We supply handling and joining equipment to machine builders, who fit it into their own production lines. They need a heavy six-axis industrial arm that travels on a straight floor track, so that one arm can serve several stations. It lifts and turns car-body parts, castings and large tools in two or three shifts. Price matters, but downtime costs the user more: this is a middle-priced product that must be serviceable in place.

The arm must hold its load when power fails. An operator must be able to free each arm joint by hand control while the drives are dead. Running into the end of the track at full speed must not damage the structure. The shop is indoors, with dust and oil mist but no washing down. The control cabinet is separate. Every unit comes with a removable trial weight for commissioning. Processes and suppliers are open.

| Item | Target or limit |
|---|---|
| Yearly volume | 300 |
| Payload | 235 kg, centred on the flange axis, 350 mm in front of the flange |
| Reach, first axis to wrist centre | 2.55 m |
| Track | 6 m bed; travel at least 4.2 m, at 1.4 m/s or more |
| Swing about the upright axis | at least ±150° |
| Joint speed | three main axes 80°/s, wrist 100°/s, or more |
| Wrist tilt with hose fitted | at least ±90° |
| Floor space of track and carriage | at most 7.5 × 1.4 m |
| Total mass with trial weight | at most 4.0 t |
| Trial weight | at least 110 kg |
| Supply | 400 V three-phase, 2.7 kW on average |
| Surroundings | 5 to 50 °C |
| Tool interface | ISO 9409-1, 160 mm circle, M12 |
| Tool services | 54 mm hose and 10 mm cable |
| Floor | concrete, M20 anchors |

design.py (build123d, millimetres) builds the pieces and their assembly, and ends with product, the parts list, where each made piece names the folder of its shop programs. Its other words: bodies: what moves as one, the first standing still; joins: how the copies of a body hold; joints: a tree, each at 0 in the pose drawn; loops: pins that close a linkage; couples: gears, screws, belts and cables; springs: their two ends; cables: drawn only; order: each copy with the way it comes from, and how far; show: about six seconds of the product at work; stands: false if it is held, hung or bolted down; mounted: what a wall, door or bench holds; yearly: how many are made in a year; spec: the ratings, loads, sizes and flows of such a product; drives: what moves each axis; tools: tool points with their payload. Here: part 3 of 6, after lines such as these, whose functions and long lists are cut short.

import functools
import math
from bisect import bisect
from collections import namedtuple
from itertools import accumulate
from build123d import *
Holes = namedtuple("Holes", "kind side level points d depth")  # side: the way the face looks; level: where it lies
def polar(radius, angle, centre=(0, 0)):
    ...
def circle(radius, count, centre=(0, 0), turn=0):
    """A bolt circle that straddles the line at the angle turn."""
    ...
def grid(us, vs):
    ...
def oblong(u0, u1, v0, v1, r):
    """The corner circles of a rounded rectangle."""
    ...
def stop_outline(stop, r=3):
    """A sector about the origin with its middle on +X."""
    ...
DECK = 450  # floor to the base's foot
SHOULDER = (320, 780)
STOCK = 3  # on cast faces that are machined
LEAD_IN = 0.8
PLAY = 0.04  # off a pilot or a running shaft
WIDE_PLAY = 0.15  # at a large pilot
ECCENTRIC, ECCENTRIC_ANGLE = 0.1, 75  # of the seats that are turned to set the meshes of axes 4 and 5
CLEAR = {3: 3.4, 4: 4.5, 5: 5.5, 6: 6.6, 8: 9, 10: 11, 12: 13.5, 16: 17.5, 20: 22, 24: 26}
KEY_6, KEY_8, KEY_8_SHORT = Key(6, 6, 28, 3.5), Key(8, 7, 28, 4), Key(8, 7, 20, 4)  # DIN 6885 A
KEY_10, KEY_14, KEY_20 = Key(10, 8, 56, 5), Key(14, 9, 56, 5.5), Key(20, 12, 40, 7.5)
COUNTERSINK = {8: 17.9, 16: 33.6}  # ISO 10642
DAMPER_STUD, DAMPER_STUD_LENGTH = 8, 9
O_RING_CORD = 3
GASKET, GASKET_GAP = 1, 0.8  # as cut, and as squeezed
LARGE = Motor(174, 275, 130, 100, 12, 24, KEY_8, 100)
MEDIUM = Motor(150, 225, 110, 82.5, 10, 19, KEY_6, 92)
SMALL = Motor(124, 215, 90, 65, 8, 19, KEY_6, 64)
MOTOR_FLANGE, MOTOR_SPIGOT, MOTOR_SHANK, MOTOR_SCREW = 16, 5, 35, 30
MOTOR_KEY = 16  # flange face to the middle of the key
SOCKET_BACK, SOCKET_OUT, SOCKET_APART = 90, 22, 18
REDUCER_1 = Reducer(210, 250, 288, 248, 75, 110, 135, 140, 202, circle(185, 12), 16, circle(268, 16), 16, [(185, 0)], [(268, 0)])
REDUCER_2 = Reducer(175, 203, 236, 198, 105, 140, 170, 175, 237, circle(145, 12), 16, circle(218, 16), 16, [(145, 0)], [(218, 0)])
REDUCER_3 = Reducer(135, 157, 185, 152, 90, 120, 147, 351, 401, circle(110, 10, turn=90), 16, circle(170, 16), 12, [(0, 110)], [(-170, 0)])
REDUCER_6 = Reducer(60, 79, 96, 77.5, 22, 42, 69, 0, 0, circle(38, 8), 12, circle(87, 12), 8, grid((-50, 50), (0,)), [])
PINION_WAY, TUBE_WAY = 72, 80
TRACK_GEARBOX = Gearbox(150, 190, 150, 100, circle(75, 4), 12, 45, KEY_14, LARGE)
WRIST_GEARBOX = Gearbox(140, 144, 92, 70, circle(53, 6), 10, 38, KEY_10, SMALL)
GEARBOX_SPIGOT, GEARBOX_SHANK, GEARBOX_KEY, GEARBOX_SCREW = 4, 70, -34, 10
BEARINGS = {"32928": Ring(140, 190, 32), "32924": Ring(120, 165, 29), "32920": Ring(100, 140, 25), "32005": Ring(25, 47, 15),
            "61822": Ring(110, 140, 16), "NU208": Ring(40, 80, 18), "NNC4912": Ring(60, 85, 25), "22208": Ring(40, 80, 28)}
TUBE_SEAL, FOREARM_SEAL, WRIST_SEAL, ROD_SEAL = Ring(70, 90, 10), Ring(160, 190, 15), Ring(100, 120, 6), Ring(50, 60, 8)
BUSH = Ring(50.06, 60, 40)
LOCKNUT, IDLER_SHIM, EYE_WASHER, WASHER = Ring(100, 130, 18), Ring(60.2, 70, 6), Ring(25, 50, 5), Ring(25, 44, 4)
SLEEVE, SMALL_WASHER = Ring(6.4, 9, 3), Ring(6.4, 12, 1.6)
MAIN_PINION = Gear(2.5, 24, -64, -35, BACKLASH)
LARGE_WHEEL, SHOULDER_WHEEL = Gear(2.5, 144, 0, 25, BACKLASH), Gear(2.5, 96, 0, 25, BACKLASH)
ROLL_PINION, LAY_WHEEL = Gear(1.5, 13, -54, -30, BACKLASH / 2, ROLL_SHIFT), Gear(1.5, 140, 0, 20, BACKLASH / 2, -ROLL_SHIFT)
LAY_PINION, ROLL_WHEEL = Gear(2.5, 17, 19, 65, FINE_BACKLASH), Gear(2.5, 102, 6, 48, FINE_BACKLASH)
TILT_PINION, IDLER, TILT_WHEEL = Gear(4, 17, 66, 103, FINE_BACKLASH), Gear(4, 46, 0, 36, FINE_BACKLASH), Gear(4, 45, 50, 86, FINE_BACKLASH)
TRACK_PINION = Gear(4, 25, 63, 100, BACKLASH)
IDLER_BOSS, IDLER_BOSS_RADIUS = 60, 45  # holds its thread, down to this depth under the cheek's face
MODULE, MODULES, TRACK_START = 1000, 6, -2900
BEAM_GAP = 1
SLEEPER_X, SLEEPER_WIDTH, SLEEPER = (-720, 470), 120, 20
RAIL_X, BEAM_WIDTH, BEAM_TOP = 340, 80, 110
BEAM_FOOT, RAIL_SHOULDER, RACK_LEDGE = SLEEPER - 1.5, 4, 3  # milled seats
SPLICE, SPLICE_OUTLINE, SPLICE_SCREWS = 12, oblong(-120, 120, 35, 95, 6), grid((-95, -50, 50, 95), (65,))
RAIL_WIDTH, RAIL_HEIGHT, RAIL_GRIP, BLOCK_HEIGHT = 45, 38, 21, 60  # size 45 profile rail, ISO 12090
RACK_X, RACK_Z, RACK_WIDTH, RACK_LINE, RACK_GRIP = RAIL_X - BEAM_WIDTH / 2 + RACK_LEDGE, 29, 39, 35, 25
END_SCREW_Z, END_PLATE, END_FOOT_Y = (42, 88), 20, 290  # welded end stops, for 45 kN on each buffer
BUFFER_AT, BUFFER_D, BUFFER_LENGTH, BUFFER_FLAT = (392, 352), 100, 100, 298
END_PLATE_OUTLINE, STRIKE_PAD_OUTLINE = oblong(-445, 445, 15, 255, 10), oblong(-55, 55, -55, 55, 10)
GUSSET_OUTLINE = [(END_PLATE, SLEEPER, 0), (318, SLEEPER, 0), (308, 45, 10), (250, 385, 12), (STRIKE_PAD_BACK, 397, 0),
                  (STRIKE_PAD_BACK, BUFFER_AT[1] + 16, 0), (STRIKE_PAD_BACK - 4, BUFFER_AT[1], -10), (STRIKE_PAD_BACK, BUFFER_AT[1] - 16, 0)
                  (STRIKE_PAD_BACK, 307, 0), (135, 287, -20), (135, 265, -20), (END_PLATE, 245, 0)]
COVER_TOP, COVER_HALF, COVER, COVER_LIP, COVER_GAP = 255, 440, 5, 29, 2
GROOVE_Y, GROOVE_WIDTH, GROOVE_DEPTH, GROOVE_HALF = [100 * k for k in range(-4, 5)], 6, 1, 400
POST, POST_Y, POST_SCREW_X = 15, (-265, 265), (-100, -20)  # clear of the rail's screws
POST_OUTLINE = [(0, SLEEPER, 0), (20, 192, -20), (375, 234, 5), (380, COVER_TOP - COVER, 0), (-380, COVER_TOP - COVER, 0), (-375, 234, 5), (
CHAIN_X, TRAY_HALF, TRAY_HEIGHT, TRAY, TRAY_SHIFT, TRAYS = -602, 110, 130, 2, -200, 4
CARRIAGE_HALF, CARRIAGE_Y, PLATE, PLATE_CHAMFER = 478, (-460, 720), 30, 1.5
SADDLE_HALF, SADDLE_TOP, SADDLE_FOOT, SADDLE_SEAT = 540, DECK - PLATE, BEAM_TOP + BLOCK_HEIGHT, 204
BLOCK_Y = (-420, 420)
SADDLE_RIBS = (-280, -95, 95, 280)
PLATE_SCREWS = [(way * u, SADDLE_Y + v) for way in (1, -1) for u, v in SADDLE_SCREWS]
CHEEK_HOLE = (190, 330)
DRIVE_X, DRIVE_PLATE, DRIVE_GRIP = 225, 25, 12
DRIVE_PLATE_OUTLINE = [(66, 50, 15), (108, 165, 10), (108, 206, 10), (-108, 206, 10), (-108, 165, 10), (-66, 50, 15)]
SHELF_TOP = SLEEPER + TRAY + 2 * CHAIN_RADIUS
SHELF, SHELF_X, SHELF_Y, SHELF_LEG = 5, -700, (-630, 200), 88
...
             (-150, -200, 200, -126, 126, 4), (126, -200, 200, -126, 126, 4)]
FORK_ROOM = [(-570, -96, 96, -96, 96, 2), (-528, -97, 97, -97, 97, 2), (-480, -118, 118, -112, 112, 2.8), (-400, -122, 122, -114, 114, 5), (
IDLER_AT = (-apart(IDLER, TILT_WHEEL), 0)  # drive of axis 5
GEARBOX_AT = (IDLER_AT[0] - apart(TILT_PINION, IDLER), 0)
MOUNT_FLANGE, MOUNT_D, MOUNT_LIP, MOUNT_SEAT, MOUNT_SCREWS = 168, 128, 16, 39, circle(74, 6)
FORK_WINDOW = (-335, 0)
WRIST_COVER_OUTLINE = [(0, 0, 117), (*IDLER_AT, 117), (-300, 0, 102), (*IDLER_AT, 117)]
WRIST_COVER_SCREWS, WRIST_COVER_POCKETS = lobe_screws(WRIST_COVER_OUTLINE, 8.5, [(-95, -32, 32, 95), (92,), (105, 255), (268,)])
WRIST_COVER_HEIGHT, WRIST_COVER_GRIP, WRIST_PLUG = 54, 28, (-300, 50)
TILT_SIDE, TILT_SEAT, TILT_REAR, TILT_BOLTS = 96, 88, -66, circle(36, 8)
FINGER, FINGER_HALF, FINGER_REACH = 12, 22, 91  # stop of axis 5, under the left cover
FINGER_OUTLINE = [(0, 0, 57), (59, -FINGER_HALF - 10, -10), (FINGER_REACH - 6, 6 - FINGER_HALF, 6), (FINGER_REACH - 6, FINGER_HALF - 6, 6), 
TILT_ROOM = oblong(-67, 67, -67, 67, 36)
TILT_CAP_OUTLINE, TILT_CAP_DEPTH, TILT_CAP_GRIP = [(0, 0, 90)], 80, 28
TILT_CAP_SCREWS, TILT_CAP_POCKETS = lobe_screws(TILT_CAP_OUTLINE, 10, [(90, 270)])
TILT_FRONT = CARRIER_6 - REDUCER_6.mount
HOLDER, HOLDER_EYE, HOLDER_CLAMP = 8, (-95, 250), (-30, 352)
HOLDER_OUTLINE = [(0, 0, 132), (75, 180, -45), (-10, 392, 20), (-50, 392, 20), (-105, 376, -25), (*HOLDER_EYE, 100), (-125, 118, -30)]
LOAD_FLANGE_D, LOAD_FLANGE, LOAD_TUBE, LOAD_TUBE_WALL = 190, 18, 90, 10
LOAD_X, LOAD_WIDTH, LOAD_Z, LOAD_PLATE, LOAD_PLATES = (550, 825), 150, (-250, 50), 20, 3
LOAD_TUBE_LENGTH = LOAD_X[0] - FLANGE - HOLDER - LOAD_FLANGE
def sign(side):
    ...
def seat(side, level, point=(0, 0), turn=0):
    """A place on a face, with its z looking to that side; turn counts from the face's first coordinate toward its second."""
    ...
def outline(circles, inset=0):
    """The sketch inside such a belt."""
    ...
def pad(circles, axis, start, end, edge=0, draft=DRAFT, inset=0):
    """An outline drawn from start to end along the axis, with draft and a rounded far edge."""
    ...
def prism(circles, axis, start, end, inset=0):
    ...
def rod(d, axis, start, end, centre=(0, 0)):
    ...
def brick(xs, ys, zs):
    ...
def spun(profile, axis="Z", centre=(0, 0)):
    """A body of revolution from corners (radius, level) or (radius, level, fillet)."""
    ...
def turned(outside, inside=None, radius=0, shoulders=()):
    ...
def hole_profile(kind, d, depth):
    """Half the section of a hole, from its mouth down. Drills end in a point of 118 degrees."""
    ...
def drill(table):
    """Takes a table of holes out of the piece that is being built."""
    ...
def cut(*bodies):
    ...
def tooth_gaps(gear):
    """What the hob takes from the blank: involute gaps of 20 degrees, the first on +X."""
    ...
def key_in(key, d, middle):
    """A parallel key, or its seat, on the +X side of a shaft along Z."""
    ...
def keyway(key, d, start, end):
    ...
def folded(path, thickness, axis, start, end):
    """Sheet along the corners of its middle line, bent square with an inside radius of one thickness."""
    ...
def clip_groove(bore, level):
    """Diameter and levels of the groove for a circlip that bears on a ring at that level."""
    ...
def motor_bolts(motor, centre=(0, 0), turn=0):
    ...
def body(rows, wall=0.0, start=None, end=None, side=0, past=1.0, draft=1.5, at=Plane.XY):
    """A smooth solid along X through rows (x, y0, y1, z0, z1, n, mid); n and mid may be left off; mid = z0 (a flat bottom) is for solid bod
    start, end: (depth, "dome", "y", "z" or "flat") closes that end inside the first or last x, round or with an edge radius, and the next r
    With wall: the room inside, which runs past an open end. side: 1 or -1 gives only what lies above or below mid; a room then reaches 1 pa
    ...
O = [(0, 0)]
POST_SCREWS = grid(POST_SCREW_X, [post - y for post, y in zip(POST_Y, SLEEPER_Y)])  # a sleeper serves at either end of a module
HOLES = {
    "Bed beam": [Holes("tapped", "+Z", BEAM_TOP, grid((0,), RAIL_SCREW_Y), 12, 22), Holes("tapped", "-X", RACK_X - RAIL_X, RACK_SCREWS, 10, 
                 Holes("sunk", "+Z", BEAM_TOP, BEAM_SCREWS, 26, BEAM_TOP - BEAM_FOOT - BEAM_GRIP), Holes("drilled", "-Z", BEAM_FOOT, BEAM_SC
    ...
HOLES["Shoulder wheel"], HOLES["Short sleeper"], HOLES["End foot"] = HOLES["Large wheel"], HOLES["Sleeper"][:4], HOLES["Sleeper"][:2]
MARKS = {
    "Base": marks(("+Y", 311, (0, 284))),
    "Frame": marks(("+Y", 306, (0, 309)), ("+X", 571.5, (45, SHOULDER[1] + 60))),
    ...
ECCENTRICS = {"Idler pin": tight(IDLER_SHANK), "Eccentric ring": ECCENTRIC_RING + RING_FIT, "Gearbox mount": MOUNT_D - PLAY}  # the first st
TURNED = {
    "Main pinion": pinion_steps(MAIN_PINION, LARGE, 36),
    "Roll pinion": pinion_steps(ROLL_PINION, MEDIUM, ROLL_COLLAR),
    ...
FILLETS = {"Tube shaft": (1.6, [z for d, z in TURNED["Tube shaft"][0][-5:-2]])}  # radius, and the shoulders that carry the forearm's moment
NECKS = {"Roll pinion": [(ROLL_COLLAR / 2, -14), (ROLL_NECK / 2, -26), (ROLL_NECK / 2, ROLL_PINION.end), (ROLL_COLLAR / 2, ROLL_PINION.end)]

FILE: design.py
TEETH = {"Main pinion": MAIN_PINION, "Roll pinion": ROLL_PINION, "Large wheel": LARGE_WHEEL, "Shoulder wheel": SHOULDER_WHEEL, "Track pinion": TRACK_PINION, "Tilt pinion": TILT_PINION,
         "Lay shaft": LAY_PINION, "Lay wheel": LAY_WHEEL, "Roll wheel": ROLL_WHEEL, "Idler": IDLER, "Tilt wheel": TILT_WHEEL}
KEY_SEATS = {"Main pinion": (KEY_8, LARGE.bore, MOTOR_KEY), "Roll pinion": (KEY_6, MEDIUM.bore, MOTOR_KEY), "Track pinion": (KEY_14, TRACK_GEARBOX.bore, GEARBOX_KEY),
             "Tilt pinion": (KEY_10, WRIST_GEARBOX.bore, GEARBOX_KEY), "Lay shaft": (KEY_8_SHORT, 30, 97), "Tube shaft": (KEY_20, 110, -255)}  # key, shaft, middle
KEYWAYS = {"Lay wheel": (KEY_8_SHORT, 30, 0, LAY_WHEEL.end), "Roll wheel": (KEY_20, 110, 0, ROLL_WHEEL.end)}
CLIP_GROOVES = {"Idler": clip_groove(85, 3 + BEARINGS["NNC4912"].width), "Gearbox mount": clip_groove(80, MOUNT_SEAT + BEARINGS["NU208"].width), "Rod eye": clip_groove(80, BEARINGS["22208"].width / 2),
                "Elbow housing": clip_groove(140, INPUT_BEARING + BEARINGS["61822"].width)}
THREADS = {"Tube shaft": [(LOCKNUT.bore, 2, -300, -283)], "Crank pin": [(24, 3, EYE_CLAMP + 4.5, CRANK_PIN_END)],
           "Piston rod": [(24, 3, -ROD_LENGTH - PISTON_HUB - ROD_TAIL, -ROD_LENGTH - PISTON_HUB + 5), (24, 3, 5, 30)]}  # outside threads: diameter, pitch, from, to

# ---- Flat pieces: outline, the axis through their thickness, from, to
FLAT = {
    "Sleeper": (oblong(*SLEEPER_X, -SLEEPER_WIDTH / 2, SLEEPER_WIDTH / 2, 10), "Z", 0, SLEEPER),
    "Short sleeper": (oblong(-SLEEPER_X[1], SLEEPER_X[1], -SLEEPER_WIDTH / 2, SLEEPER_WIDTH / 2, 10), "Z", 0, SLEEPER),
    "Splice plate": (SPLICE_OUTLINE, "X", 0, SPLICE),
    "Cover post": (POST_OUTLINE, "Y", -POST / 2, POST / 2),
    "End plate": (END_PLATE_OUTLINE, "Y", 0, END_PLATE),
    "End gusset": (GUSSET_OUTLINE, "X", -END_PLATE / 2, END_PLATE / 2),
    "Strike pad": (STRIKE_PAD_OUTLINE, "Y", 0, END_PLATE),
    "Carriage plate": (oblong(-CARRIAGE_HALF, CARRIAGE_HALF, *CARRIAGE_Y, 10), "Z", DECK - PLATE, DECK),
    "Drive plate": (DRIVE_PLATE_OUTLINE, "X", DRIVE_X - DRIVE_PLATE, DRIVE_X),
    "Wiper strip": (oblong(*WIPER_X, *WIPER_Y, 5), "Z", APRON_LIP_Z - WIPER, APRON_LIP_Z),
    "Connector plate": (PANEL_OUTLINE, "Z", BOX_TOP, BOX_TOP + PANEL),
    "Button guard": (BUTTON_GUARD_OUTLINE, "Z", 0, BUTTON_GUARD),
    "Stop finger": (FINGER_OUTLINE, "Z", 0, FINGER),
    "Forearm cover": (HATCH_OUTLINE, "Z", 0, HATCH),
    "Shoulder hub cover": ([(0, 0, HUB_MOUTH + HUB_COVER_LAP)], "Z", 0, HUB_COVER),
    "Elbow hub cover": ([(0, 0, TOP_MOUTH + HUB_COVER_LAP)], "Z", 0, HUB_COVER),
    "Inspection cover": ([(*p, 12) for p in circle(LUG_RADIUS - 6, 8)], "Z", 0, HUB_COVER),
    "Hose holder": (HOLDER_OUTLINE, "Z", 0, HOLDER),
    "Load plate": (oblong(-LOAD_WIDTH / 2, LOAD_WIDTH / 2, LOAD_Z[0], LOAD_Z[1] - 30, 12), "X", 0, LOAD_PLATE),
    "Trunnion bracket": (BRACKET_OUTLINE, "Z", -BUSH.width / 2, BUSH.width / 2),
    "Rod eye": (EYE_OUTLINE, "Z", -EYE_WIDTH / 2, EYE_WIDTH / 2),
}
STOPS = {"Stop block": SHOULDER_STOP, "Elbow stop block": ELBOW_STOP}
FLAT |= {"End foot": FLAT["Short sleeper"]} | {name: (stop_outline(stop), "Z", 0, stop.thickness) for name, stop in STOPS.items()}

# ---- Gaskets: outline, window, the way that their housing's face looks, its level, and the holes
GASKETS = {
    "Elbow gear gasket": (GEAR_CASE, WHEEL_ROOM, "+Y", HOUSING_LEFT, GEAR_CASE_SCREWS + GEAR_CASE_DOWELS, 8.5),
    "Inspection gasket": (FLAT["Inspection cover"][0], [(0, 0, LUG_BORE / 2)], "+Z", 0, LUG_SCREWS, 6.5),
    "Wrist gasket": (WRIST_COVER_OUTLINE, [(u, v, r - 14.5) for u, v, r in WRIST_COVER_OUTLINE], "+Z", 0, WRIST_COVER_SCREWS, 6.5),
    "Balancer gasket": ([(0, 0, LID_RADIUS)], [(0, 0, CAN_BORE)], "+Z", 0, LID_SCREWS, 8.5),
    "Connector plate gasket": (PANEL_OUTLINE, BOX_WINDOW, "+Z", BOX_FACE, PANEL_SCREWS, 6.5),
}

# ---- Bent sheet: middle line, thickness, the axis of its bends, from, to
FOLDED = {
    "Track cover": ([(way * (COVER_HALF - COVER / 2), z) for way, z in ((-1, COVER_TOP - COVER_LIP), (-1, COVER_TOP - COVER / 2), (1, COVER_TOP - COVER / 2), (1, COVER_TOP - COVER_LIP))],
                    COVER, "Y", (COVER_GAP - MODULE) / 2, (MODULE - COVER_GAP) / 2),
    "Chain tray": ([(-TRAY_HALF, TRAY_HEIGHT), (-TRAY_HALF, TRAY / 2), (TRAY_HALF, TRAY / 2), (TRAY_HALF, TRAY_HEIGHT)], TRAY, "Y", (COVER_GAP - MODULE) / 2, (MODULE - COVER_GAP) / 2),
    "Chain shelf": ([(SHELF_X, SHELF_TOP - SHELF / 2), (-CARRIAGE_HALF - SHELF / 2, SHELF_TOP - SHELF / 2), (-CARRIAGE_HALF - SHELF / 2, SHELF_TOP - SHELF_LEG)], SHELF, "Y", *SHELF_Y),
    "Apron": ([(APRON_LIP_Y, APRON_LIP_Z + APRON / 2), (APRON_Y + APRON / 2, APRON_LIP_Z + APRON / 2), (APRON_Y + APRON / 2, DECK + APRON / 2), (APRON_BACK, DECK + APRON / 2)], APRON, "X", -APRON_HALF, APRON_HALF),
    "Harness guard": ([(GEAR_COVER_TOP + SHEET / 2, -138), (GEAR_COVER_TOP + SHEET / 2, GUARD_Z[0]), (GEAR_COVER_TOP + GUARD_OUT, GUARD_Z[0]), (GEAR_COVER_TOP + GUARD_OUT, GUARD_Z[1])], SHEET, "X", -GUARD_X, GUARD_X),
    "Cable stay": ([(-28, SHEET / 2), (STAY_LEG, SHEET / 2), (STAY_LEG, 80)], SHEET, "Z", -36, 36),
}


# ---- Castings: the outside as it leaves the sand, the room that its cores leave, and the piece as machined
@functools.cache
def saddle_outside():
    back, low, high, end = CARRIAGE_HALF, SADDLE_FOOT - 6, SADDLE_TOP + 6, SADDLE_HALF + 6
    with BuildPart() as saddle:
        add(pad(oblong(-end + 2, end - 2, SADDLE_FOOT + 2, high - 2, 6), "X", back, back - 28, draft=1.2))
        for y in BLOCK_Y:  # feet, under the covers' edges
            add(pad(oblong(y - 72, y + 72, low, 216, 8), "X", back, 272, draft=1.1))
        add(pad(oblong(-126, 126, low, 222, 8), "X", back, DRIVE_X - STOCK, draft=1.1))
        for y in SADDLE_RIBS:
            add(pad(oblong(y - 22, y + 22, 330, high, 6), "X", back, 410, draft=1.2))
        for y0, y1 in ((-end, 48 - end), (end - 48, end)):
            add(pad(oblong(y0, y1, 285, high, 6), "X", back, 340, draft=1.2))
        cut(*(pad([(way * CHEEK_HOLE[0], CHEEK_HOLE[1], 32)], "X", back - 30, back + 1) for way in (-1, 1)))
    return saddle.part


def make_saddle():
    with BuildPart() as saddle:
        add(saddle_outside())
        add(brick((DRIVE_X, CARRIAGE_HALF), (-600, 600), (SADDLE_FOOT, SADDLE_TOP)), mode=Mode.INTERSECT)
        cut(*(brick((300, 500), (way * SADDLE_HALF, way * 600), (BUFFER_FLAT, 450)) for way in (-1, 1)))
        drill(HOLES["Saddle"])
    return saddle.part


@functools.cache
def base_outside():
    with BuildPart() as base:
        add(pad(FOOT_OUTLINE, "Z", -STOCK, FOOT_HEIGHT, edge=14))
        add(pad(oblong(-500, -200, -190, 190, 25), "Z", 40, BOX_TOP - 8, edge=12))
        add(pad(BOX_OUTLINE, "Z", 40, BOX_FACE + STOCK))
        add(pad(oblong(-372, -296, -31, 31, 12), "Z", 100, BASE_RIM, edge=4))  # the stop pin meets this lug
        add(spun(BASE_DRUM))
        cut(*(pad([(*p, 30)], "Z", FOOT_HEIGHT + 1, FOOT_BOLT_SEAT + 2, edge=3) for p in FOOT_BOLTS))
    return base.part


@functools.cache
def base_room():
    with BuildPart() as room:
        add(pad(FOOT_OUTLINE, "Z", -STOCK, FOOT_HEIGHT - BASE_WALL, edge=8, inset=BASE_WALL + 2))
        add(spun(BASE_VAULT))
        add(pad(oblong(-600, -200, -176, 176, 20), "Z", 30, BOX_TOP - 20, edge=8))
        add(pad(BOX_WINDOW, "Z", 30, BOX_TOP + 10, draft=0))
        for a, b in zip(FOOT_BOLTS[::2], FOOT_BOLTS[1::2]):
            cut(pad([(*a, 42), (*b, 42)], "Z", FOOT_HEIGHT, -10))
    return room.part


def make_base():
    with BuildPart() as base:
        add(base_outside())
        cut(base_room(), brick((-800, 500), (-500, 500), (-10, 0)), prism(BOX_OUTLINE, "Z", BOX_FACE, BOX_TOP + 10))
        drill(HOLES["Base"] + MARKS["Base"])
    return base.part


def motor_pad(motor, centre, turn):
    return [(*p, motor.screw + 9) for p in motor_bolts(motor, centre, turn)]


@functools.cache
def frame_outside():
    foot, top, face, side = FRAME_FOOT - STOCK, FRAME_SEAT + STOCK, CHEEK_FACE - STOCK, CHEEK_SEAT + STOCK
    with BuildPart() as frame:
        add(body([(z, -y1, -y0, *rest) for z, y0, y1, *rest in BUTTRESS], draft=0, at=Plane((0, 0, 0), x_dir=(0, 0, 1), z_dir=(1, 0, 0))))
        cut(rod(2 * CHEEK_FACED + 12, "Y", -200, face + 2, SHOULDER))
        add(pad(CHEEK_OUTLINE, "Y", face, 92, edge=36))
        add(spun(CHEEK_DOME, "Y", SHOULDER))
        add(spun([(0, foot), (FRAME_RADIUS, foot), (FRAME_RADIUS - 1, 322, 4), (294, 328), (292, 352, 12), (255, FRAME_TOP, 20), (0, FRAME_TOP)]))
        add([pad([(*p, 27)], "Z", 320, 366, edge=8) for p in circle(272, 16)])  # bosses over the reducer's screws
        add(pad([(270, 0, 62), (*STOP_PIN_AT, STOP_LUG)], "Z", foot, FRAME_FOOT + STOP_SOCKET, edge=6))
        add([pad(motor_pad(LARGE, MOTOR_1, MOTOR_ANGLE[1]), "Z", foot, top), pad(CRADLE_PAD, "Z", 318, top)])
        add([pad([boss], "Z", 350, FRAME_SEAT) for boss in ((0, 0, 56), *((*p, 20) for p in FRAME_PLUGS))])
        for shape in (motor_pad(LARGE, MOTOR_2, MOTOR_ANGLE[2]), [(u, v, r + 4) for u, v, r in CABLE_COVER_OUTLINE], [(*CHEEK_PLUG, 20)], [(*CHEEK_DRAIN, 19)]):
            add(pad(shape, "Y", 60, side))
        cut(rod(180, "Z", top, 520))  # room for the harness to turn
    return frame.part


@functools.cache
def frame_room():
    r1, r2 = REDUCER_1.spigot - STOCK, REDUCER_2.spigot - STOCK
    with BuildPart() as room:
        add(spun([(0, 280), (r1, 280), (r1, FRAME_VAULT, 14), (0, FRAME_VAULT)]))
        add(spun([(0, 20), (r2, 20), (r2, 86, 10), (135, 102, 10), (0, 102)], "Y", SHOULDER))
        add(pad(oblong(-32, 78, 402, 498, 25), "X", 20, 250, edge=20, draft=0))
        add([rod(PINION_WAY, "Z", 324, FRAME_SEAT + 6, MOTOR_1), rod(TUBE_WAY, "Z", 324, FRAME_SEAT + 6)])
        add([rod(PINION_WAY, "Y", 64, CHEEK_SEAT + 6, MOTOR_2), rod(TUBE_WAY, "Y", 64, CHEEK_SEAT + 6, SHOULDER)])
        for *box, start, end in ((46, 76, 460, 570, 75, 178), (46, 78, 420, 490, 200, 298), (-64, 0, 404, 438, 100, 232)):  # pockets that keep the walls even
            add(pad(oblong(*box, 14), "X", start, end, edge=10, draft=0))
        add([rod(70, "Y", 40, CHEEK_SEAT + 20, CABLE_WINDOW), pad([(*CABLE_WINDOW, 40), (*polar(250, 250, SHOULDER), 40)], "Y", CHEEK_SEAT + 10, 86, edge=2)])
    return room.part


def make_frame():
    with BuildPart() as frame:
        add(frame_outside())
        cut(frame_room(), rod(900, "Z", 280, FRAME_FOOT), rod(2 * CHEEK_FACED, "Y", 20, CHEEK_FACE, SHOULDER))
        cut(*(prism(shape, "Z", FRAME_SEAT, FRAME_SEAT + 10) for shape in (motor_pad(LARGE, MOTOR_1, MOTOR_ANGLE[1]), CRADLE_PAD)))
        cut(brick((60, 600), (CHEEK_SEAT, 200), (CHEEK_STEP, 1100)))
        drill(HOLES["Frame"] + MARKS["Frame"])
    return frame.part


@functools.cache
def cable_cover_outside():
    return pad(CABLE_COVER_OUTLINE, "Y", CHEEK_SEAT - STOCK, CHEEK_SEAT + CABLE_COVER_HEIGHT, edge=34)


@functools.cache
def cable_cover_room():
    low, high = CHEEK_SEAT - STOCK, CHEEK_SEAT + CABLE_COVER_HEIGHT
    return pad(CABLE_COVER_OUTLINE, "Y", low, high - 6, edge=28, inset=6) - [rod(30, "Y", low - 5, high, p) for p in CABLE_COVER_POCKETS]


def make_cable_cover():
    with BuildPart() as cover:
        add(cable_cover_outside())
        cut(cable_cover_room(), rod(1000, "Y", CHEEK_SEAT - 10, CHEEK_SEAT, SHOULDER))
        drill(HOLES["Cable cover"])
    return cover.part


def hub_recess(reducer, face, clear, centre):
    """The room for a reducer on the lower arm's inner side, with stock on its seat and pilot."""
    r = reducer.carrier
    return spun([(0, face - 3), (r - 52, face - 3), (r - 48, face + STOCK), (r - STOCK - 1, face + STOCK), (r - STOCK, face + CARRIER_PILOT), *clear, (0, clear[-1][1])], "Y", centre)


@functools.cache
def lower_arm_outside():
    with BuildPart() as arm:
        add(body(ARM_ROWS, end=(185, "y"), at=ARM_PLANE))
        cut(brick((-400, 400), (SHROUD_FACE, 200), (0, 500)))
        add(spun([(0, HUB_OUTSIDE - STOCK), (HUB_RADIUS - 4, HUB_OUTSIDE - STOCK, 12), (HUB_RADIUS + 4, -85), (0, -85)], "Y"))
        add(spun([(0, TOP_OUTSIDE - STOCK), (152, TOP_OUTSIDE - STOCK), (166, -280), (0, -280)], "Y", ELBOW))
        cut(hub_recess(REDUCER_2, HUB_FACE, [(SHROUD_BORE, HUB_FACE + CARRIER_PILOT, 6), (SHROUD_BORE, 100)], (0, 0)))
        cut(hub_recess(REDUCER_3, ELBOW_FACE, [(163, ELBOW_FACE + CARRIER_PILOT), (163, -192), (194, -192), (194, -100)], ELBOW))
        add(spun([(163, -196), (200, -196), (200, -163), (163, -163)], "Y", ELBOW) & prism([(*ELBOW, 0), *((*polar(240, a, ELBOW), 0) for a in ELBOW_LUG_ANGLES)], "Y", -200, -150))
    return arm.part

@functools.cache
def lower_arm_room():
    low, high = HUB_FACE - HUB_WEB - 2, ELBOW_FACE - HUB_WEB - 2
    with BuildPart() as room:
        add(body([(90, -194, 68, -259, 254, 4.5, 0), *ARM_ROWS[1:-2], (1010, -316, -161, -176, 191, 4.5, 0)], ARM_WALL, at=ARM_PLANE))
        cut(brick((-400, 400), (SHROUD_FACE - ARM_WALL, 200), (0, 500)))
        add(spun([(0, HUB_OUTSIDE - 20), (HUB_MOUTH, HUB_OUTSIDE - 20), (HUB_MOUTH, -188), (236, -188, 10), (238, -100), (0, -100)], "Y"))
        add(spun([(0, TOP_OUTSIDE - 20), (TOP_MOUTH, TOP_OUTSIDE - 20), (TOP_MOUTH, -303), (152, -300, 10), (171, -275, 20), (171, -250), (0, -250)], "Y", ELBOW))
        cut(spun([(0, low), (178, low), (205, -113), (SHROUD_BORE + ARM_WALL, -113, 12), (SHROUD_BORE + ARM_WALL, 100), (0, 100)], "Y"))
        cut(spun([(0, high), (175, high, 10), (175, -204), (205, -204, 8), (205, -100), (0, -100)], "Y", ELBOW))
        cut(prism([(*CRANK_PIN, 39), (*polar(CRANK + 30, CRANK_ANGLE), 50)], "Y", HUB_OUTSIDE - 10, -90))
        add([rod(100, "Y", low - 5, HUB_FACE + 5), rod(100, "Y", high - 5, ELBOW_FACE + 5, ELBOW), prism(ARM_WINDOW, "Y", -130, 0), rod(42, "Y", HUB_OUTSIDE - 20, HUB_OUTSIDE + 65, CRANK_PIN)])
    return room.part


def make_lower_arm():
    with BuildPart() as arm:
        add(lower_arm_outside())
        cut(lower_arm_room(), rod(2 * HUB_RADIUS, "Y", HUB_OUTSIDE - 10, HUB_OUTSIDE), rod(320, "Y", TOP_OUTSIDE - 10, TOP_OUTSIDE, ELBOW))
        drill(HOLES["Lower arm"] + MARKS["Lower arm"])
    return arm.part


@functools.cache
def elbow_housing_outside():
    with BuildPart() as housing:
        add(body(BARREL_ROWS, end=(30, "flat"), draft=0))
        add(spun([(0, 112), (110, 112), (134, 140, 8), (134, HOUSING_FRONT + STOCK, 10), (0, HOUSING_FRONT + STOCK)], "X", TUBE) & brick((0, 300), (HOUSING_RIGHT + 2, HOUSING_LEFT - 2), (0, 400)))
        add(pad(GEAR_CASE, "Y", HOUSING_LEFT + STOCK, -40, edge=70, draft=0))
        add(spun([(0, HOUSING_RIGHT - STOCK), (187, HOUSING_RIGHT - STOCK), (187, -76, 8), (176, -62), (180, 20), (0, 20)], "Y"))
        add(prism(REAR_CASE, "X", HOUSING_REAR - STOCK, HOUSING_REAR + 18) & brick((-300, 0), (-149, 149), (-300, 400)))  # lands for the vise
        add(prism([(*TUBE, 98), (12, -20, 80)], "X", HOUSING_REAR + 5, -130))
        add(pad([(*p, 12) for p in circle(LUG_RADIUS - 6, 8, LUG_AT)], "X", 120, LUG_FACE + STOCK, draft=0))
        cut(spun([(92, HOUSING_LEFT - 2), (178, HOUSING_LEFT - 2), (182, HOUSING_LEFT + 6), (88, HOUSING_LEFT + 6)], "Y"))
    return housing.part


@functools.cache
def elbow_housing_room():
    with BuildPart() as room:
        add(pad(GEAR_CASE, "Y", HOUSING_LEFT - 26, -30, edge=60, draft=0, inset=10))
        add(pad(GEAR_CASE, "Y", HOUSING_LEFT - 30, HOUSING_LEFT - 12, edge=8, draft=0, inset=22))
        cut(rod(170, "Y", INPUT_BEARING - 6, 200))
        add(spun([(0, -140), (REDUCER_3.spigot - STOCK, -140), (REDUCER_3.spigot - STOCK, -78), (165, -64), (167, 10), (0, 10)], "Y"))
        add(rod(128, "Y", 0, 140))
        cut(pad([(*TUBE, FRONT_BOSS_RADIUS)], "X", HOUSING_FRONT + STOCK, FRONT_BOSS_END, edge=6, draft=0))
        add(spun([(0, -260), (76, -260), (76, -192), (87, -178), (87, 220), (0, 220)], "X", TUBE))
        add(body(BARREL_ROOM, draft=0))
        cut(spun([(154, -120), (186, -120), (186, -78, 6), (154, -78, 4)], "Y"))  # this ring and the boss keep the screws out of the oil
        cut(pad([(*GEAR_CASE_SCREWS[6], 11)], "Y", HOUSING_LEFT, HOUSING_LEFT - 29, edge=4, draft=0))
        add(rod(LUG_BORE, "X", 100, LUG_FACE + 20, LUG_AT))
        add(pad(REAR_POCKET, "X", -120, HOUSING_REAR + REAR_WALL, edge=12, draft=0))
    return room.part


def make_elbow_housing():
    with BuildPart() as housing:
        add(elbow_housing_outside())
        cut(elbow_housing_room(), brick((-300, HOUSING_REAR), (-200, 200), (-300, 400)), brick((LUG_FACE, 300), (-200, 200), (-300, 400)), rod(263, "X", HOUSING_FRONT, 200, TUBE))
        cut(prism(GEAR_CASE, "Y", HOUSING_LEFT, 130, inset=-1), rod(376, "Y", -130, HOUSING_RIGHT), groove_of("Elbow housing", "Y"))
        drill(HOLES["Elbow housing"] + MARKS["Elbow housing"])
    return housing.part


GEAR_COVER_PADS = [[(0, 0, 58)], [(*p, 20) for p in GUARD_SCREWS], [(STAY_AT[0] + u, STAY_AT[1] + v, 16) for u, v in STAY_SCREWS], *([(*p, 18)] for p in GEAR_COVER_PLUGS)]


@functools.cache
def elbow_gear_cover_outside():
    with BuildPart() as cover:
        add(pad(GEAR_CASE, "Y", GEAR_JOINT - STOCK, GEAR_COVER_ROOF + 9, edge=14))
        add(pad([(*MOTOR_3, HOOD_FLANGE + 3)], "Y", 130, MOTOR_3_SEAT + STOCK))
        cut(pad([(*MOTOR_3, HOOD_RADIUS - 2)], "Y", MOTOR_3_SEAT + STOCK, GEAR_COVER_ROOF + 9, edge=4))
        add(pad(motor_pad(LARGE, MOTOR_3, MOTOR_ANGLE[3]), "Y", 140, MOTOR_3_SEAT + STOCK))
        add([pad(shape, "Y", 140, GEAR_COVER_TOP + STOCK) for shape in GEAR_COVER_PADS])
    return cover.part


@functools.cache
def elbow_gear_cover_room():
    return pad(WHEEL_ROOM, "Y", GEAR_JOINT - STOCK, GEAR_COVER_ROOF, edge=3)


def make_elbow_gear_cover():
    with BuildPart() as cover:
        add(elbow_gear_cover_outside())
        add(rod(900, "Y", GEAR_JOINT, MOTOR_3_SEAT), mode=Mode.INTERSECT)
        cut(elbow_gear_cover_room(), *(prism(shape, "Y", GEAR_COVER_TOP, MOTOR_3_SEAT) for shape in GEAR_COVER_PADS))
        drill(HOLES["Elbow gear cover"])
    return cover.part


def hood_shell(wall, draft=1.3):
    """The barrel with its stepped end and the bulge along its front."""
    end_radius = HOOD_RADIUS - HOOD_STEP - HOOD_SEAM * math.tan(math.radians(draft))
    with BuildPart() as shell:
        add(pad([(0, 0, HOOD_RADIUS)], "Z", -STOCK, HOOD_SEAM - wall, draft=draft, inset=wall))
        add(pad([(0, 0, end_radius)], "Z", HOOD_SEAM - wall, HOOD_HEIGHT - wall, edge=36 - wall, draft=draft, inset=wall))
        add(pad(HOOD_BULGE, "Z", -STOCK, HOOD_BULGE_END - wall, edge=20 - wall, draft=draft, inset=wall))
    return shell.part


@functools.cache
def motor_hood_outside():
    return pad([(0, 0, HOOD_FLANGE)], "Z", -STOCK, HOOD_RIM) + hood_shell(0)


@functools.cache
def motor_hood_room():
    cable_notch = prism([(38, -10, 2), (0, 80, 34), (-38, -10, 2)], "X", -170, -100)
    return hood_shell(HOOD_WALL) + cable_notch


def make_motor_hood():
    with BuildPart() as hood:
        add(motor_hood_outside())
        cut(motor_hood_room(), rod(400, "Z", -10, 0), *(rod(HOOD_SEAT, "Z", HOOD_GRIP, HOOD_RIM, p) for p in HOOD_SEATS))
        drill(HOLES["Motor hood"])
    return hood.part


@functools.cache
def rear_gear_cover_outside():
    with BuildPart() as cover:
        add(pad(REAR_CASE, "X", REAR_JOINT + STOCK, LAY_SEAT - 10, edge=14, draft=1.2))
        add(pad(motor_pad(MEDIUM, MOTOR_4, 0), "X", REAR_JOINT + STOCK, MOTOR_4_SEAT - STOCK, draft=1.2, inset=1))
        for shape in ([(*TUBE, 78), (*LAY_SHAFT, 40)], [(*REAR_PLUG, 18)]):
            add(pad(shape, "X", LAY_SEAT + 2, MOTOR_4_SEAT - STOCK))
    return cover.part


@functools.cache
def rear_gear_cover_room():
    return pad(ROLL_GEAR_ROOM, "X", REAR_JOINT + STOCK, LAY_SEAT, edge=3, draft=1.5)


def make_rear_gear_cover():
    with BuildPart() as cover:
        add(rear_gear_cover_outside())
        add(rod(900, "X", MOTOR_4_SEAT, REAR_JOINT), mode=Mode.INTERSECT)
        cut(rear_gear_cover_room())
        drill(HOLES["Rear gear cover"])
    return cover.part


@functools.cache
def tube_shaft_room():
    return spun([(0, -400), (25, -400), (25, -296), (36, -280), (36, -224), (48, -200), (50, 130), (57, 196), (64, 260), (0, 260)])


def make_tube_shaft():
    with BuildPart() as shaft:
        add(turned(*TURNED["Tube shaft"], *FILLETS["Tube shaft"]))
        cut(tube_shaft_room(), key_in(*KEY_SEATS["Tube shaft"]))
        drill(HOLES["Tube shaft"] + MARKS["Tube shaft"])
    return shaft.part


def forearm_tube_profile(stock=0):
    """From the rear face to the pilot at the front; the two flanges are alike."""
    pilot, flange = (TUBE_PILOT - WIDE_PLAY) / 2 + stock, TUBE_FLANGE_D / 2
    spigot = [(pilot - LEAD_IN, -6 - stock), (pilot, LEAD_IN - 6 - stock), (pilot, 0)]
    end = [(flange - LEAD_IN, 0), (flange, LEAD_IN), (flange, TUBE_FLANGE - LEAD_IN), (flange - LEAD_IN, TUBE_FLANGE),
           (TUBE_NECK, TUBE_FLANGE), (TUBE_NECK, TUBE_FLANGE + 5), (TUBE_RADIUS, 60, 80)]
    return end + [(r, TUBE_LENGTH - z, *radius) for r, z, *radius in reversed(spigot + end)]


def hatch_pad(stock=0):
    return pad([(u, HATCH_AT[1] + v, r + 2) for u, v, r in HATCH_OUTLINE], "Y", 70, HATCH_FACE + stock)


def forearm_tube_room():
    return rod(2 * TUBE_BORE, "Z", -20, TUBE_LENGTH + 20) + prism([(u, HATCH_AT[1] + v, r) for u, v, r in HATCH_WINDOW], "Y", 60, HATCH_FACE + 10)


def make_forearm_tube():
    with BuildPart() as tube:
        add([spun([(0, 0), *forearm_tube_profile(), (0, TUBE_LENGTH + 6)]), hatch_pad()])
        cut(forearm_tube_room())
        drill([Holes("bored", "-Z", 0, O, SHAFT_PILOT, TUBE_RECESS), *HOLES["Forearm tube"]])
    return tube.part


@functools.cache
def wrist_fork_outside():
    with BuildPart() as fork:
        add(body(FORK_ROWS, end=(126, "y")))
        add(brick((-600, 200), (-FORK_SIDE - STOCK, FORK_SIDE + STOCK), (-125, 125)), mode=Mode.INTERSECT)  # lands for the vises on top and below
        add(spun([(0, WRIST_FACE - STOCK), (130, WRIST_FACE - STOCK), (130, -536, 4), (110, -524), (0, -524)], "X"))
    return fork.part


@functools.cache
def wrist_fork_room():
    with BuildPart() as room:
        add(body(FORK_ROOM, draft=0))
        cut(rod(186, "Y", -150, -FORK_GAP, GEARBOX_AT))
        add(prism(oblong(FORK_THROAT, 200, -FORK_GAP, FORK_GAP, 20), "Z", -150, 150))
        cut(pad([(*IDLER_AT, IDLER_BOSS_RADIUS)], "Y", -FORK_GAP - 1, IDLER_BOSS - FORK_SIDE, edge=4, draft=30))
        add([rod(WRIST_SEAL.outside - 8, "Y", -160, 160), rod(MOUNT_D - 8, "Y", -160, -60, GEARBOX_AT), rod(72, "Y", 60, 160, FORK_WINDOW)])
        add(pad(oblong(-222, -100, -92, 92, 25), "Y", FORK_SIDE + 10, FORK_GAP + 11, edge=6))  # pockets that lighten the cheeks
        add(pad(oblong(-140, -88, -92, 92, 20), "Y", -FORK_SIDE - 10, -FORK_GAP - 11, edge=6))
    return room.part


def make_wrist_fork():
    with BuildPart() as fork:
        add(wrist_fork_outside())
        add(brick((WRIST_FACE, 200), (-FORK_SIDE, FORK_SIDE), (-200, 200)), mode=Mode.INTERSECT)
        cut(wrist_fork_room())
        drill(HOLES["Wrist fork"] + MARKS["Wrist fork"])
    return fork.part


@functools.cache
def wrist_cover_outside():
    with BuildPart() as cover:
        add(pad(WRIST_COVER_OUTLINE, "Z", -STOCK, WRIST_COVER_HEIGHT - 5, edge=24))
        add([pad([(0, 0, 78)], "Z", 40, WRIST_COVER_HEIGHT, edge=4), pad([(*WRIST_PLUG, 18)], "Z", 40, WRIST_COVER_HEIGHT + STOCK)])
    return cover.part


@functools.cache
def wrist_cover_room():
    with BuildPart() as room:
        add([pad(WRIST_COVER_OUTLINE, "Z", -STOCK, WRIST_COVER_HEIGHT - 11, edge=18, inset=6), pad([(0, 0, 74)], "Z", 40, WRIST_COVER_HEIGHT - 6, edge=3)])
        cut([rod(30, "Z", -10, WRIST_COVER_HEIGHT, p) for p in WRIST_COVER_POCKETS])
    return room.part


def make_wrist_cover():
    with BuildPart() as cover:
        add(wrist_cover_outside())
        cut(wrist_cover_room(), rod(900, "Z", -10, 0), rod(40, "Z", WRIST_COVER_HEIGHT, 70, WRIST_PLUG))
        drill(HOLES["Wrist cover"])
    return cover.part


@functools.cache
def tilt_housing_outside():
    with BuildPart() as housing:
        add(spun([(0, TILT_REAR - STOCK), (90, TILT_REAR - STOCK), (90, 80, 20), (96, 96, 10), (96, TILT_FRONT + STOCK), (0, TILT_FRONT + STOCK)], "X"))
        add([pad([(0, 0, 63)], "Y", way * 40, way * (TILT_SIDE + STOCK)) for way in (-1, 1)])
    return housing.part


@functools.cache
def tilt_housing_room():
    return prism(TILT_ROOM, "X", TILT_REAR - 20, 92) + rod(2 * (REDUCER_6.spigot - STOCK), "X", 70, TILT_FRONT + 20)


def make_tilt_housing():
    with BuildPart() as housing:
        add(tilt_housing_outside())
        add(brick((TILT_REAR, TILT_FRONT), (-TILT_SIDE, TILT_SIDE), (-200, 200)) + brick((70, TILT_FRONT), (-200, 200), (-200, 200)), mode=Mode.INTERSECT)
        cut(tilt_housing_room())
        drill(HOLES["Tilt housing"] + MARKS["Tilt housing"])
    return housing.part


@functools.cache
def tilt_cap_outside():
    return pad(TILT_CAP_OUTLINE, "Z", -STOCK, TILT_CAP_DEPTH, edge=20)


@functools.cache
def tilt_cap_room():
    return pad(TILT_CAP_OUTLINE, "Z", -STOCK, TILT_CAP_DEPTH - 6, edge=14, inset=7) - [rod(32, "Z", -10, TILT_CAP_DEPTH, p) for p in TILT_CAP_POCKETS]


def make_tilt_cap():
    with BuildPart() as cap:
        add(tilt_cap_outside())
        cut(tilt_cap_room(), rod(200, "Z", -10, 0))
        drill(HOLES["Tilt cap"])
    return cap.part


@functools.cache
def balancer_cradle_outside():
    rear, foot, top = CRADLE_FACE - STOCK, FRAME_SEAT - STOCK, TRUNNION[1] + 95
    with BuildPart() as cradle:
        add(pad(CRADLE_OUTLINE, "Z", foot, FRAME_SEAT + CRADLE_PLATE))
        for y in (BALANCER_Y - BRACKET_Y, BALANCER_Y + BRACKET_Y):
            loft([Pos(0, 0, foot) * outline(oblong(rear, -200, y - 23.5, y + 23.5, 6)), Pos(0, 0, top) * outline(oblong(rear, rear + 52, y - 17, y + 17, 6))])
    return cradle.part


def make_balancer_cradle():
    with BuildPart() as cradle:
        add(balancer_cradle_outside())
        add(brick((CRADLE_FACE, 0), (-500, 0), (FRAME_SEAT, 800)), mode=Mode.INTERSECT)
        drill(HOLES["Balancer cradle"])
    return cradle.part


@functools.cache
def balancer_housing_outside():
    rear, front = CAN_REAR - STOCK, CAN_FRONT + STOCK
    with BuildPart() as housing:
        add(spun([(0, rear), (LID_RADIUS, rear), (LID_RADIUS, rear + 32, 5), (CAN_RADIUS, rear + 46, 8), (CAN_RADIUS, CAN_FRONT - 8, 18), (80, CAN_FRONT - 4), (74, front), (0, front)]))
        add([pad([(0, 0, 52)], "Y", way * 120, way * (CAN_BOSS + STOCK), draft=8) for way in (-1, 1)])
    return housing.part


@functools.cache
def balancer_housing_room():
    outer, middle, inner = OUTER_SPRING.outside / 2 + 3, *(s.outside / 2 - s.wire - 2 for s in (MIDDLE_SPRING, INNER_SPRING))  # these centre the three springs
    step = CAN_SEAT - INNER_SPRING.floor
    return spun([(0, CAN_REAR - 20), (CAN_BORE, CAN_REAR - 20), (CAN_BORE, CAN_SEAT - 40), (outer, CAN_SEAT - 20), (outer, CAN_SEAT, 2),
                 (middle, CAN_SEAT), (middle - 1, step), (inner, step), (inner - 1, step - 5), (inner - 8, step - 5), (inner - 10, CAN_SEAT),
                 (GUIDE_D / 2 - 4, CAN_SEAT), (GUIDE_D / 2 - 4, CAN_FRONT + 20), (0, CAN_FRONT + 20)])


def make_balancer_housing():
    with BuildPart() as housing:
        add(balancer_housing_outside())
        add(brick((-200, 200), (-CAN_BOSS, CAN_BOSS), (CAN_REAR, CAN_FRONT)), mode=Mode.INTERSECT)
        cut(balancer_housing_room())
        drill(HOLES["Balancer housing"])
    return housing.part


@functools.cache
def balancer_lid_outside():
    return spun([(0, -STOCK), (LID_RADIUS + 1, -STOCK), (LID_RADIUS, LID + 2, 2), (132, LID + 2, 10), (55, LID_CROWN, 30), (0, LID_CROWN)])


@functools.cache
def balancer_lid_room():
    return spun([(0, -STOCK), (136, -STOCK), (134, 2), (52, LID_ROOM, 25), (0, LID_ROOM)])


def make_balancer_lid():
    with BuildPart() as lid:
        add(balancer_lid_outside())
        cut(balancer_lid_room(), rod(400, "Z", -10, 0))
        drill(HOLES["Balancer lid"])
    return lid.part


# ---- Turned and hobbed pieces
def groove_of(name, axis="Z"):
    d, start, end = CLIP_GROOVES[name]
    return rod(d, axis, start, end)


def lathe_piece(name):
    """The turned blank, then its eccentric seat, neck, teeth, key seat, keyway, circlip groove and holes."""
    with BuildPart() as piece:
        add(turned(*TURNED[name]))
        if name in ECCENTRICS:
            start, (d, end) = TURNED[name][0][:2]
            cut(rod(d + 1, "Z", start, end) - rod(ECCENTRICS[name], "Z", start, end, polar(ECCENTRIC, ECCENTRIC_ANGLE)))
        if name in NECKS:
            cut(spun(NECKS[name]))
        if name in TEETH:
            cut(tooth_gaps(TEETH[name]))
        if name in KEY_SEATS:
            cut(key_in(*KEY_SEATS[name]))
        if name in KEYWAYS:
            cut(keyway(*KEYWAYS[name]))
        if name in CLIP_GROOVES:
            cut(groove_of(name))
        drill(HOLES.get(name, []) + MARKS.get(name, []))
    return piece.part


def make_main_pinion():
    return lathe_piece("Main pinion")


def make_roll_pinion():
    return lathe_piece("Roll pinion")


def make_large_wheel():
    return lathe_piece("Large wheel")


def make_shoulder_wheel():
    return lathe_piece("Shoulder wheel")


def make_track_pinion():
    return lathe_piece("Track pinion")


def make_tilt_pinion():
    return lathe_piece("Tilt pinion")


def make_lay_shaft():
    return lathe_piece("Lay shaft")


def make_lay_wheel():
    return lathe_piece("Lay wheel")


def make_roll_wheel():
    return lathe_piece("Roll wheel")


def make_eccentric_ring():
    return lathe_piece("Eccentric ring")


def make_idler():
    return lathe_piece("Idler")


def make_idler_pin():
    return lathe_piece("Idler pin")


def make_tilt_wheel():
    return lathe_piece("Tilt wheel")


def make_cable_trunnion():
    return lathe_piece("Cable trunnion")


def make_gearbox_mount():
    return lathe_piece("Gearbox mount")


def make_tool_flange():
    return lathe_piece("Tool flange")


def make_load_flange():
    return lathe_piece("Load flange")


def make_stop_pin():
    return lathe_piece("Stop pin")


def make_crank_pin():
    return lathe_piece("Crank pin")


def make_trunnion_pin():
    return lathe_piece("Trunnion pin")


def make_piston_rod():
    return lathe_piece("Piston rod")


def make_piston():
    return lathe_piece("Piston")


def make_rod_guide():
    return lathe_piece("Rod guide")


# ---- Sheet, plate and bar
def bent_piece(name):
    with BuildPart() as piece:
        add(folded(*FOLDED[name]))
        drill(HOLES[name])
    return piece.part


def flat_piece(name):
    with BuildPart() as piece:
        add(prism(*FLAT[name]))
        drill(HOLES.get(name, []))
    return piece.part


def make_chain_tray():
    return bent_piece("Chain tray")


def make_chain_shelf():
    return bent_piece("Chain shelf")


def make_apron():
    return bent_piece("Apron")


def make_harness_guard():
    return bent_piece("Harness guard")


def make_cable_stay():
    return bent_piece("Cable stay")


def sleeper(name):
    """The beams lie in its two seats, against the outer shoulders."""
    with BuildPart() as plate:
        add(flat_piece(name))
        cut(*(brick((way * (RAIL_X - BEAM_WIDTH / 2 - 2), way * (RAIL_X + BEAM_WIDTH / 2)), (-SLEEPER_WIDTH, SLEEPER_WIDTH), (BEAM_FOOT, SLEEPER)) for way in (-1, 1)))
        with Locations([seat("-Z", 0, p) for p in POST_SCREWS]):
            CounterSinkHole(CLEAR[8] / 2, COUNTERSINK[8] / 2, counter_sink_angle=90)
    return plate.part


def make_sleeper():
    return sleeper("Sleeper")


def make_short_sleeper():
    return sleeper("Short sleeper")


def make_splice_plate():
    return flat_piece("Splice plate")


def make_end_foot():
    return flat_piece("End foot")


def make_cover_post():
    return flat_piece("Cover post")


def make_end_plate():
    return flat_piece("End plate")


def make_end_gusset():
    return flat_piece("End gusset")


def make_strike_pad():
    return flat_piece("Strike pad")


def make_drive_plate():
    return flat_piece("Drive plate")


def make_wiper_strip():
    return flat_piece("Wiper strip")


def damper_seats(stop):
    radius, height = stop.damper_at
    return [Rot(0, 0, sign(side) * stop.half) * seat(side, sign(side) * stop.beyond, (radius, height)) for side in ("-Y", "+Y")]


def stop_block(name):
    with BuildPart() as block:
        add(flat_piece(name))
        cut(*(spun(hole_profile("tapped", DAMPER_STUD, DAMPER_STUD_LENGTH + 1)).moved(place) for place in damper_seats(STOPS[name])))
    return block.part


def make_stop_block():
    return stop_block("Stop block")


def make_elbow_stop_block():
    return stop_block("Elbow stop block")


def make_stop_finger():
    return flat_piece("Stop finger")


def make_button_guard():
    return flat_piece("Button guard")


def make_forearm_cover():
    return flat_piece("Forearm cover")


def make_shoulder_hub_cover():
    return flat_piece("Shoulder hub cover")


def make_elbow_hub_cover():
    return flat_piece("Elbow hub cover")


def make_inspection_cover():
    return flat_piece("Inspection cover")


def make_hose_holder():
    return flat_piece("Hose holder")


def make_load_plate():
    return flat_piece("Load plate")


def make_trunnion_bracket():
    return flat_piece("Trunnion bracket")


def make_rod_eye():
    with BuildPart() as eye:
        add(flat_piece("Rod eye"))
        cut(groove_of("Rod eye"))
    return eye.part


def gasket(name):
    """Drawn as cut, a fifth of its thickness into the cover."""
    shape, window, side, level, points, d = GASKETS[name]
    top = level + sign(side) * GASKET
    with BuildPart() as sheet:
        add(prism(shape, side[-1], level, top))
        cut(prism(window, side[-1], level, top))
        drill([Holes("cut", side, top, points, d, GASKET)])
    return sheet.part


def make_elbow_gear_gasket():
    return gasket("Elbow gear gasket")


def make_inspection_gasket():
    return gasket("Inspection gasket")


def make_wrist_gasket():
    return gasket("Wrist gasket")


def make_balancer_gasket():
    return gasket("Balancer gasket")


def make_connector_plate_gasket():
    return gasket("Connector plate gasket")


def make_track_cover():
    with BuildPart() as cover:
        add(bent_piece("Track cover"))
        with BuildSketch(Plane.XY.offset(COVER_TOP)), Locations(grid((0,), GROOVE_Y)):  # anti-slip grooves
            SlotCenterToCenter(2 * GROOVE_HALF, GROOVE_WIDTH)
        extrude(amount=-GROOVE_DEPTH, mode=Mode.SUBTRACT)
    return cover.part


def make_carriage_plate():
    with BuildPart() as plate:
        add(flat_piece("Carriage plate"))
        faces = plate.faces().sort_by(Axis.Z)
        chamfer(faces[0].outer_wire().edges() + faces[-1].outer_wire().edges(), PLATE_CHAMFER)
        with Locations([(*p, DECK) for p in PLATE_SCREWS]):
            CounterSinkHole(CLEAR[16] / 2, COUNTERSINK[16] / 2, counter_sink_angle=90)
    return plate.part


def make_connector_plate():
    with BuildPart() as plate:
        add(flat_piece("Connector plate"))
        with BuildSketch(Plane.XY.offset(BOX_TOP)):
            for plug in PLUGS.values():
                with Locations(plug.at):
                    RectangleRounded(*plug.cutout, 3)
        extrude(amount=PANEL, mode=Mode.SUBTRACT)
    return plate.part


def make_bed_beam():
    half, ends = BEAM_WIDTH / 2, ((BEAM_GAP - MODULE) / 2, (MODULE - BEAM_GAP) / 2)
    with BuildPart() as beam:
        add(brick((-half, half), ends, (BEAM_FOOT, BEAM_TOP + RAIL_SHOULDER)))
        cut(brick((-half, RAIL_WIDTH / 2), ends, (BEAM_TOP, BEAM_TOP + RAIL_SHOULDER)), brick((-half, RACK_LEDGE - half), ends, (RACK_Z, BEAM_TOP)))
        drill(HOLES["Bed beam"])
    return beam.part


def make_load_tube():
    with BuildPart() as tube:
        with BuildSketch():
            Circle(LOAD_TUBE / 2)
            Circle(LOAD_TUBE / 2 - LOAD_TUBE_WALL, mode=Mode.SUBTRACT)
        extrude(amount=LOAD_TUBE_LENGTH)
    return tube.part


def make_load_block():
    with BuildPart() as block:
        add(brick(LOAD_X, (-LOAD_WIDTH / 2, LOAD_WIDTH / 2), LOAD_Z))
        drill(HOLES["Load block"])
    return block.part


def cable_cap_room():
    return spun([(0, -1), (CAP_RIM, -1), (CAP_RIM, 0), (CAP_RADIUS - SHEET, 0, CAP_ROOT + SHEET), (CAP_CROWN - SHEET, CAP_DEPTH - SHEET, CAP_EDGE - SHEET), (0, CAP_DEPTH - SHEET)])


def cable_cap_slot(reach):
    """Open to the rim, so that the cap goes over the laid harness."""
    return prism([(CAP_HOLE / 2 + 2, 0, 0), (0, CAP_ENTRY, CAP_HOLE / 2), (-CAP_HOLE / 2 - 2, 0, 0)], "X", 0, reach)


def make_cable_cap():
    with BuildPart() as cap:
        add(spun([(0, 0), (CAP_RIM, 0), (CAP_RIM - 0.1, SHEET), (CAP_RADIUS, SHEET, CAP_ROOT), (CAP_CROWN, CAP_DEPTH, CAP_EDGE), (0, CAP_DEPTH)]))
        cut(cable_cap_room(), cable_cap_slot(CAP_RIM + 1))
        drill([Holes("cut", "+Z", SHEET, CAP_SCREWS, SLEEVE.outside + 0.5, SHEET)])
    return cap.part


def bare_board(size, holes):
    with BuildPart() as board:
        with BuildSketch():
            Rectangle(*size)
            with Locations(holes):
                Circle(1.6, mode=Mode.SUBTRACT)
        extrude(amount=BOARD)
    return board.part


def make_brake_release_board():
    return bare_board(BRAKE_BOARD, BRAKE_BOARD_HOLES)


def make_measurement_board():
    return bare_board(MEASURING_BOARD, MEASURING_BOARD_HOLES)


# ---- Bought motors: the flange face is z = 0, the body stands toward +z
def o_ring_groove(bore, level, way=1):
    """In a face, for a ring that is squeezed by a fifth."""
    deep = level + way * 0.8 * O_RING_CORD
    return spun([(bore / 2 - 0.5, level), (bore / 2 + O_RING_CORD + 0.5, level), (bore / 2 + O_RING_CORD + 0.5, deep), (bore / 2 - 0.5, deep)])


def motor_inside(motor):
    """The bore of its housing, and where its stator, brake and resolver lie."""
    end = motor.length
    return 2 * motor.bolt_radius - 1.5 * motor.screw - 24, (30, end - 85), (end - 75, end - 45), (end - 35, end - 15)


def octagon(width, diagonal, r):
    a, b = width / 2 - r, (diagonal / 2 - r) * math.sqrt(2) - (width / 2 - r)
    return [(u, v, r) for u, v in ((a, -b), (a, b), (b, a), (-b, a), (-a, b), (-a, -b), (-b, -a), (b, -a))]

def make_motor_housing(motor):
    half, end, diagonal = motor.width / 2, motor.length, 2 * motor.bolt_radius - 1.5 * motor.screw - 3
    with BuildPart() as housing:
        add(brick((-half, half), (-half, half), (0, MOTOR_FLANGE)) & rod(2 * motor.bolt_radius + 2.8 * motor.screw, "Z", 0, MOTOR_FLANGE))
        add([rod(motor.spigot - PLAY, "Z", -MOTOR_SPIGOT, 0), prism(octagon(motor.width - 10, diagonal - 8, 8), "Z", MOTOR_FLANGE, end - SOCKET_BACK)])
        add(pad(octagon(motor.width + (6 if motor is LARGE else 0), diagonal, 20), "Z", end - SOCKET_BACK, end, edge=12, draft=0))
        if motor is SMALL:  # its leads leave flush, to pass into the wrist
            add(pad(oblong(-18, 18, 77, 113, 6), "X", half - 8, half + 2, draft=0))
        else:
            add(pad(oblong(half - 10, half + SOCKET_OUT + 14, -32, 32, 8), "Z", end - SOCKET_BACK, end - 20, edge=6, draft=0))
        cut(rod(motor_inside(motor)[0], "Z", 24, end - 10), rod(40 + PLAY, "Z", -MOTOR_SPIGOT, 24), rod(26, "Z", end - 5, end), o_ring_groove(motor.spigot + 4, 0))
        drill([Holes("drilled", "+Z", MOTOR_FLANGE, motor_bolts(motor), CLEAR[motor.screw], MOTOR_FLANGE), Holes("sunk", "+Z", end, circle(half - 22, 4, turn=45), 9, 3)])
    return housing.part
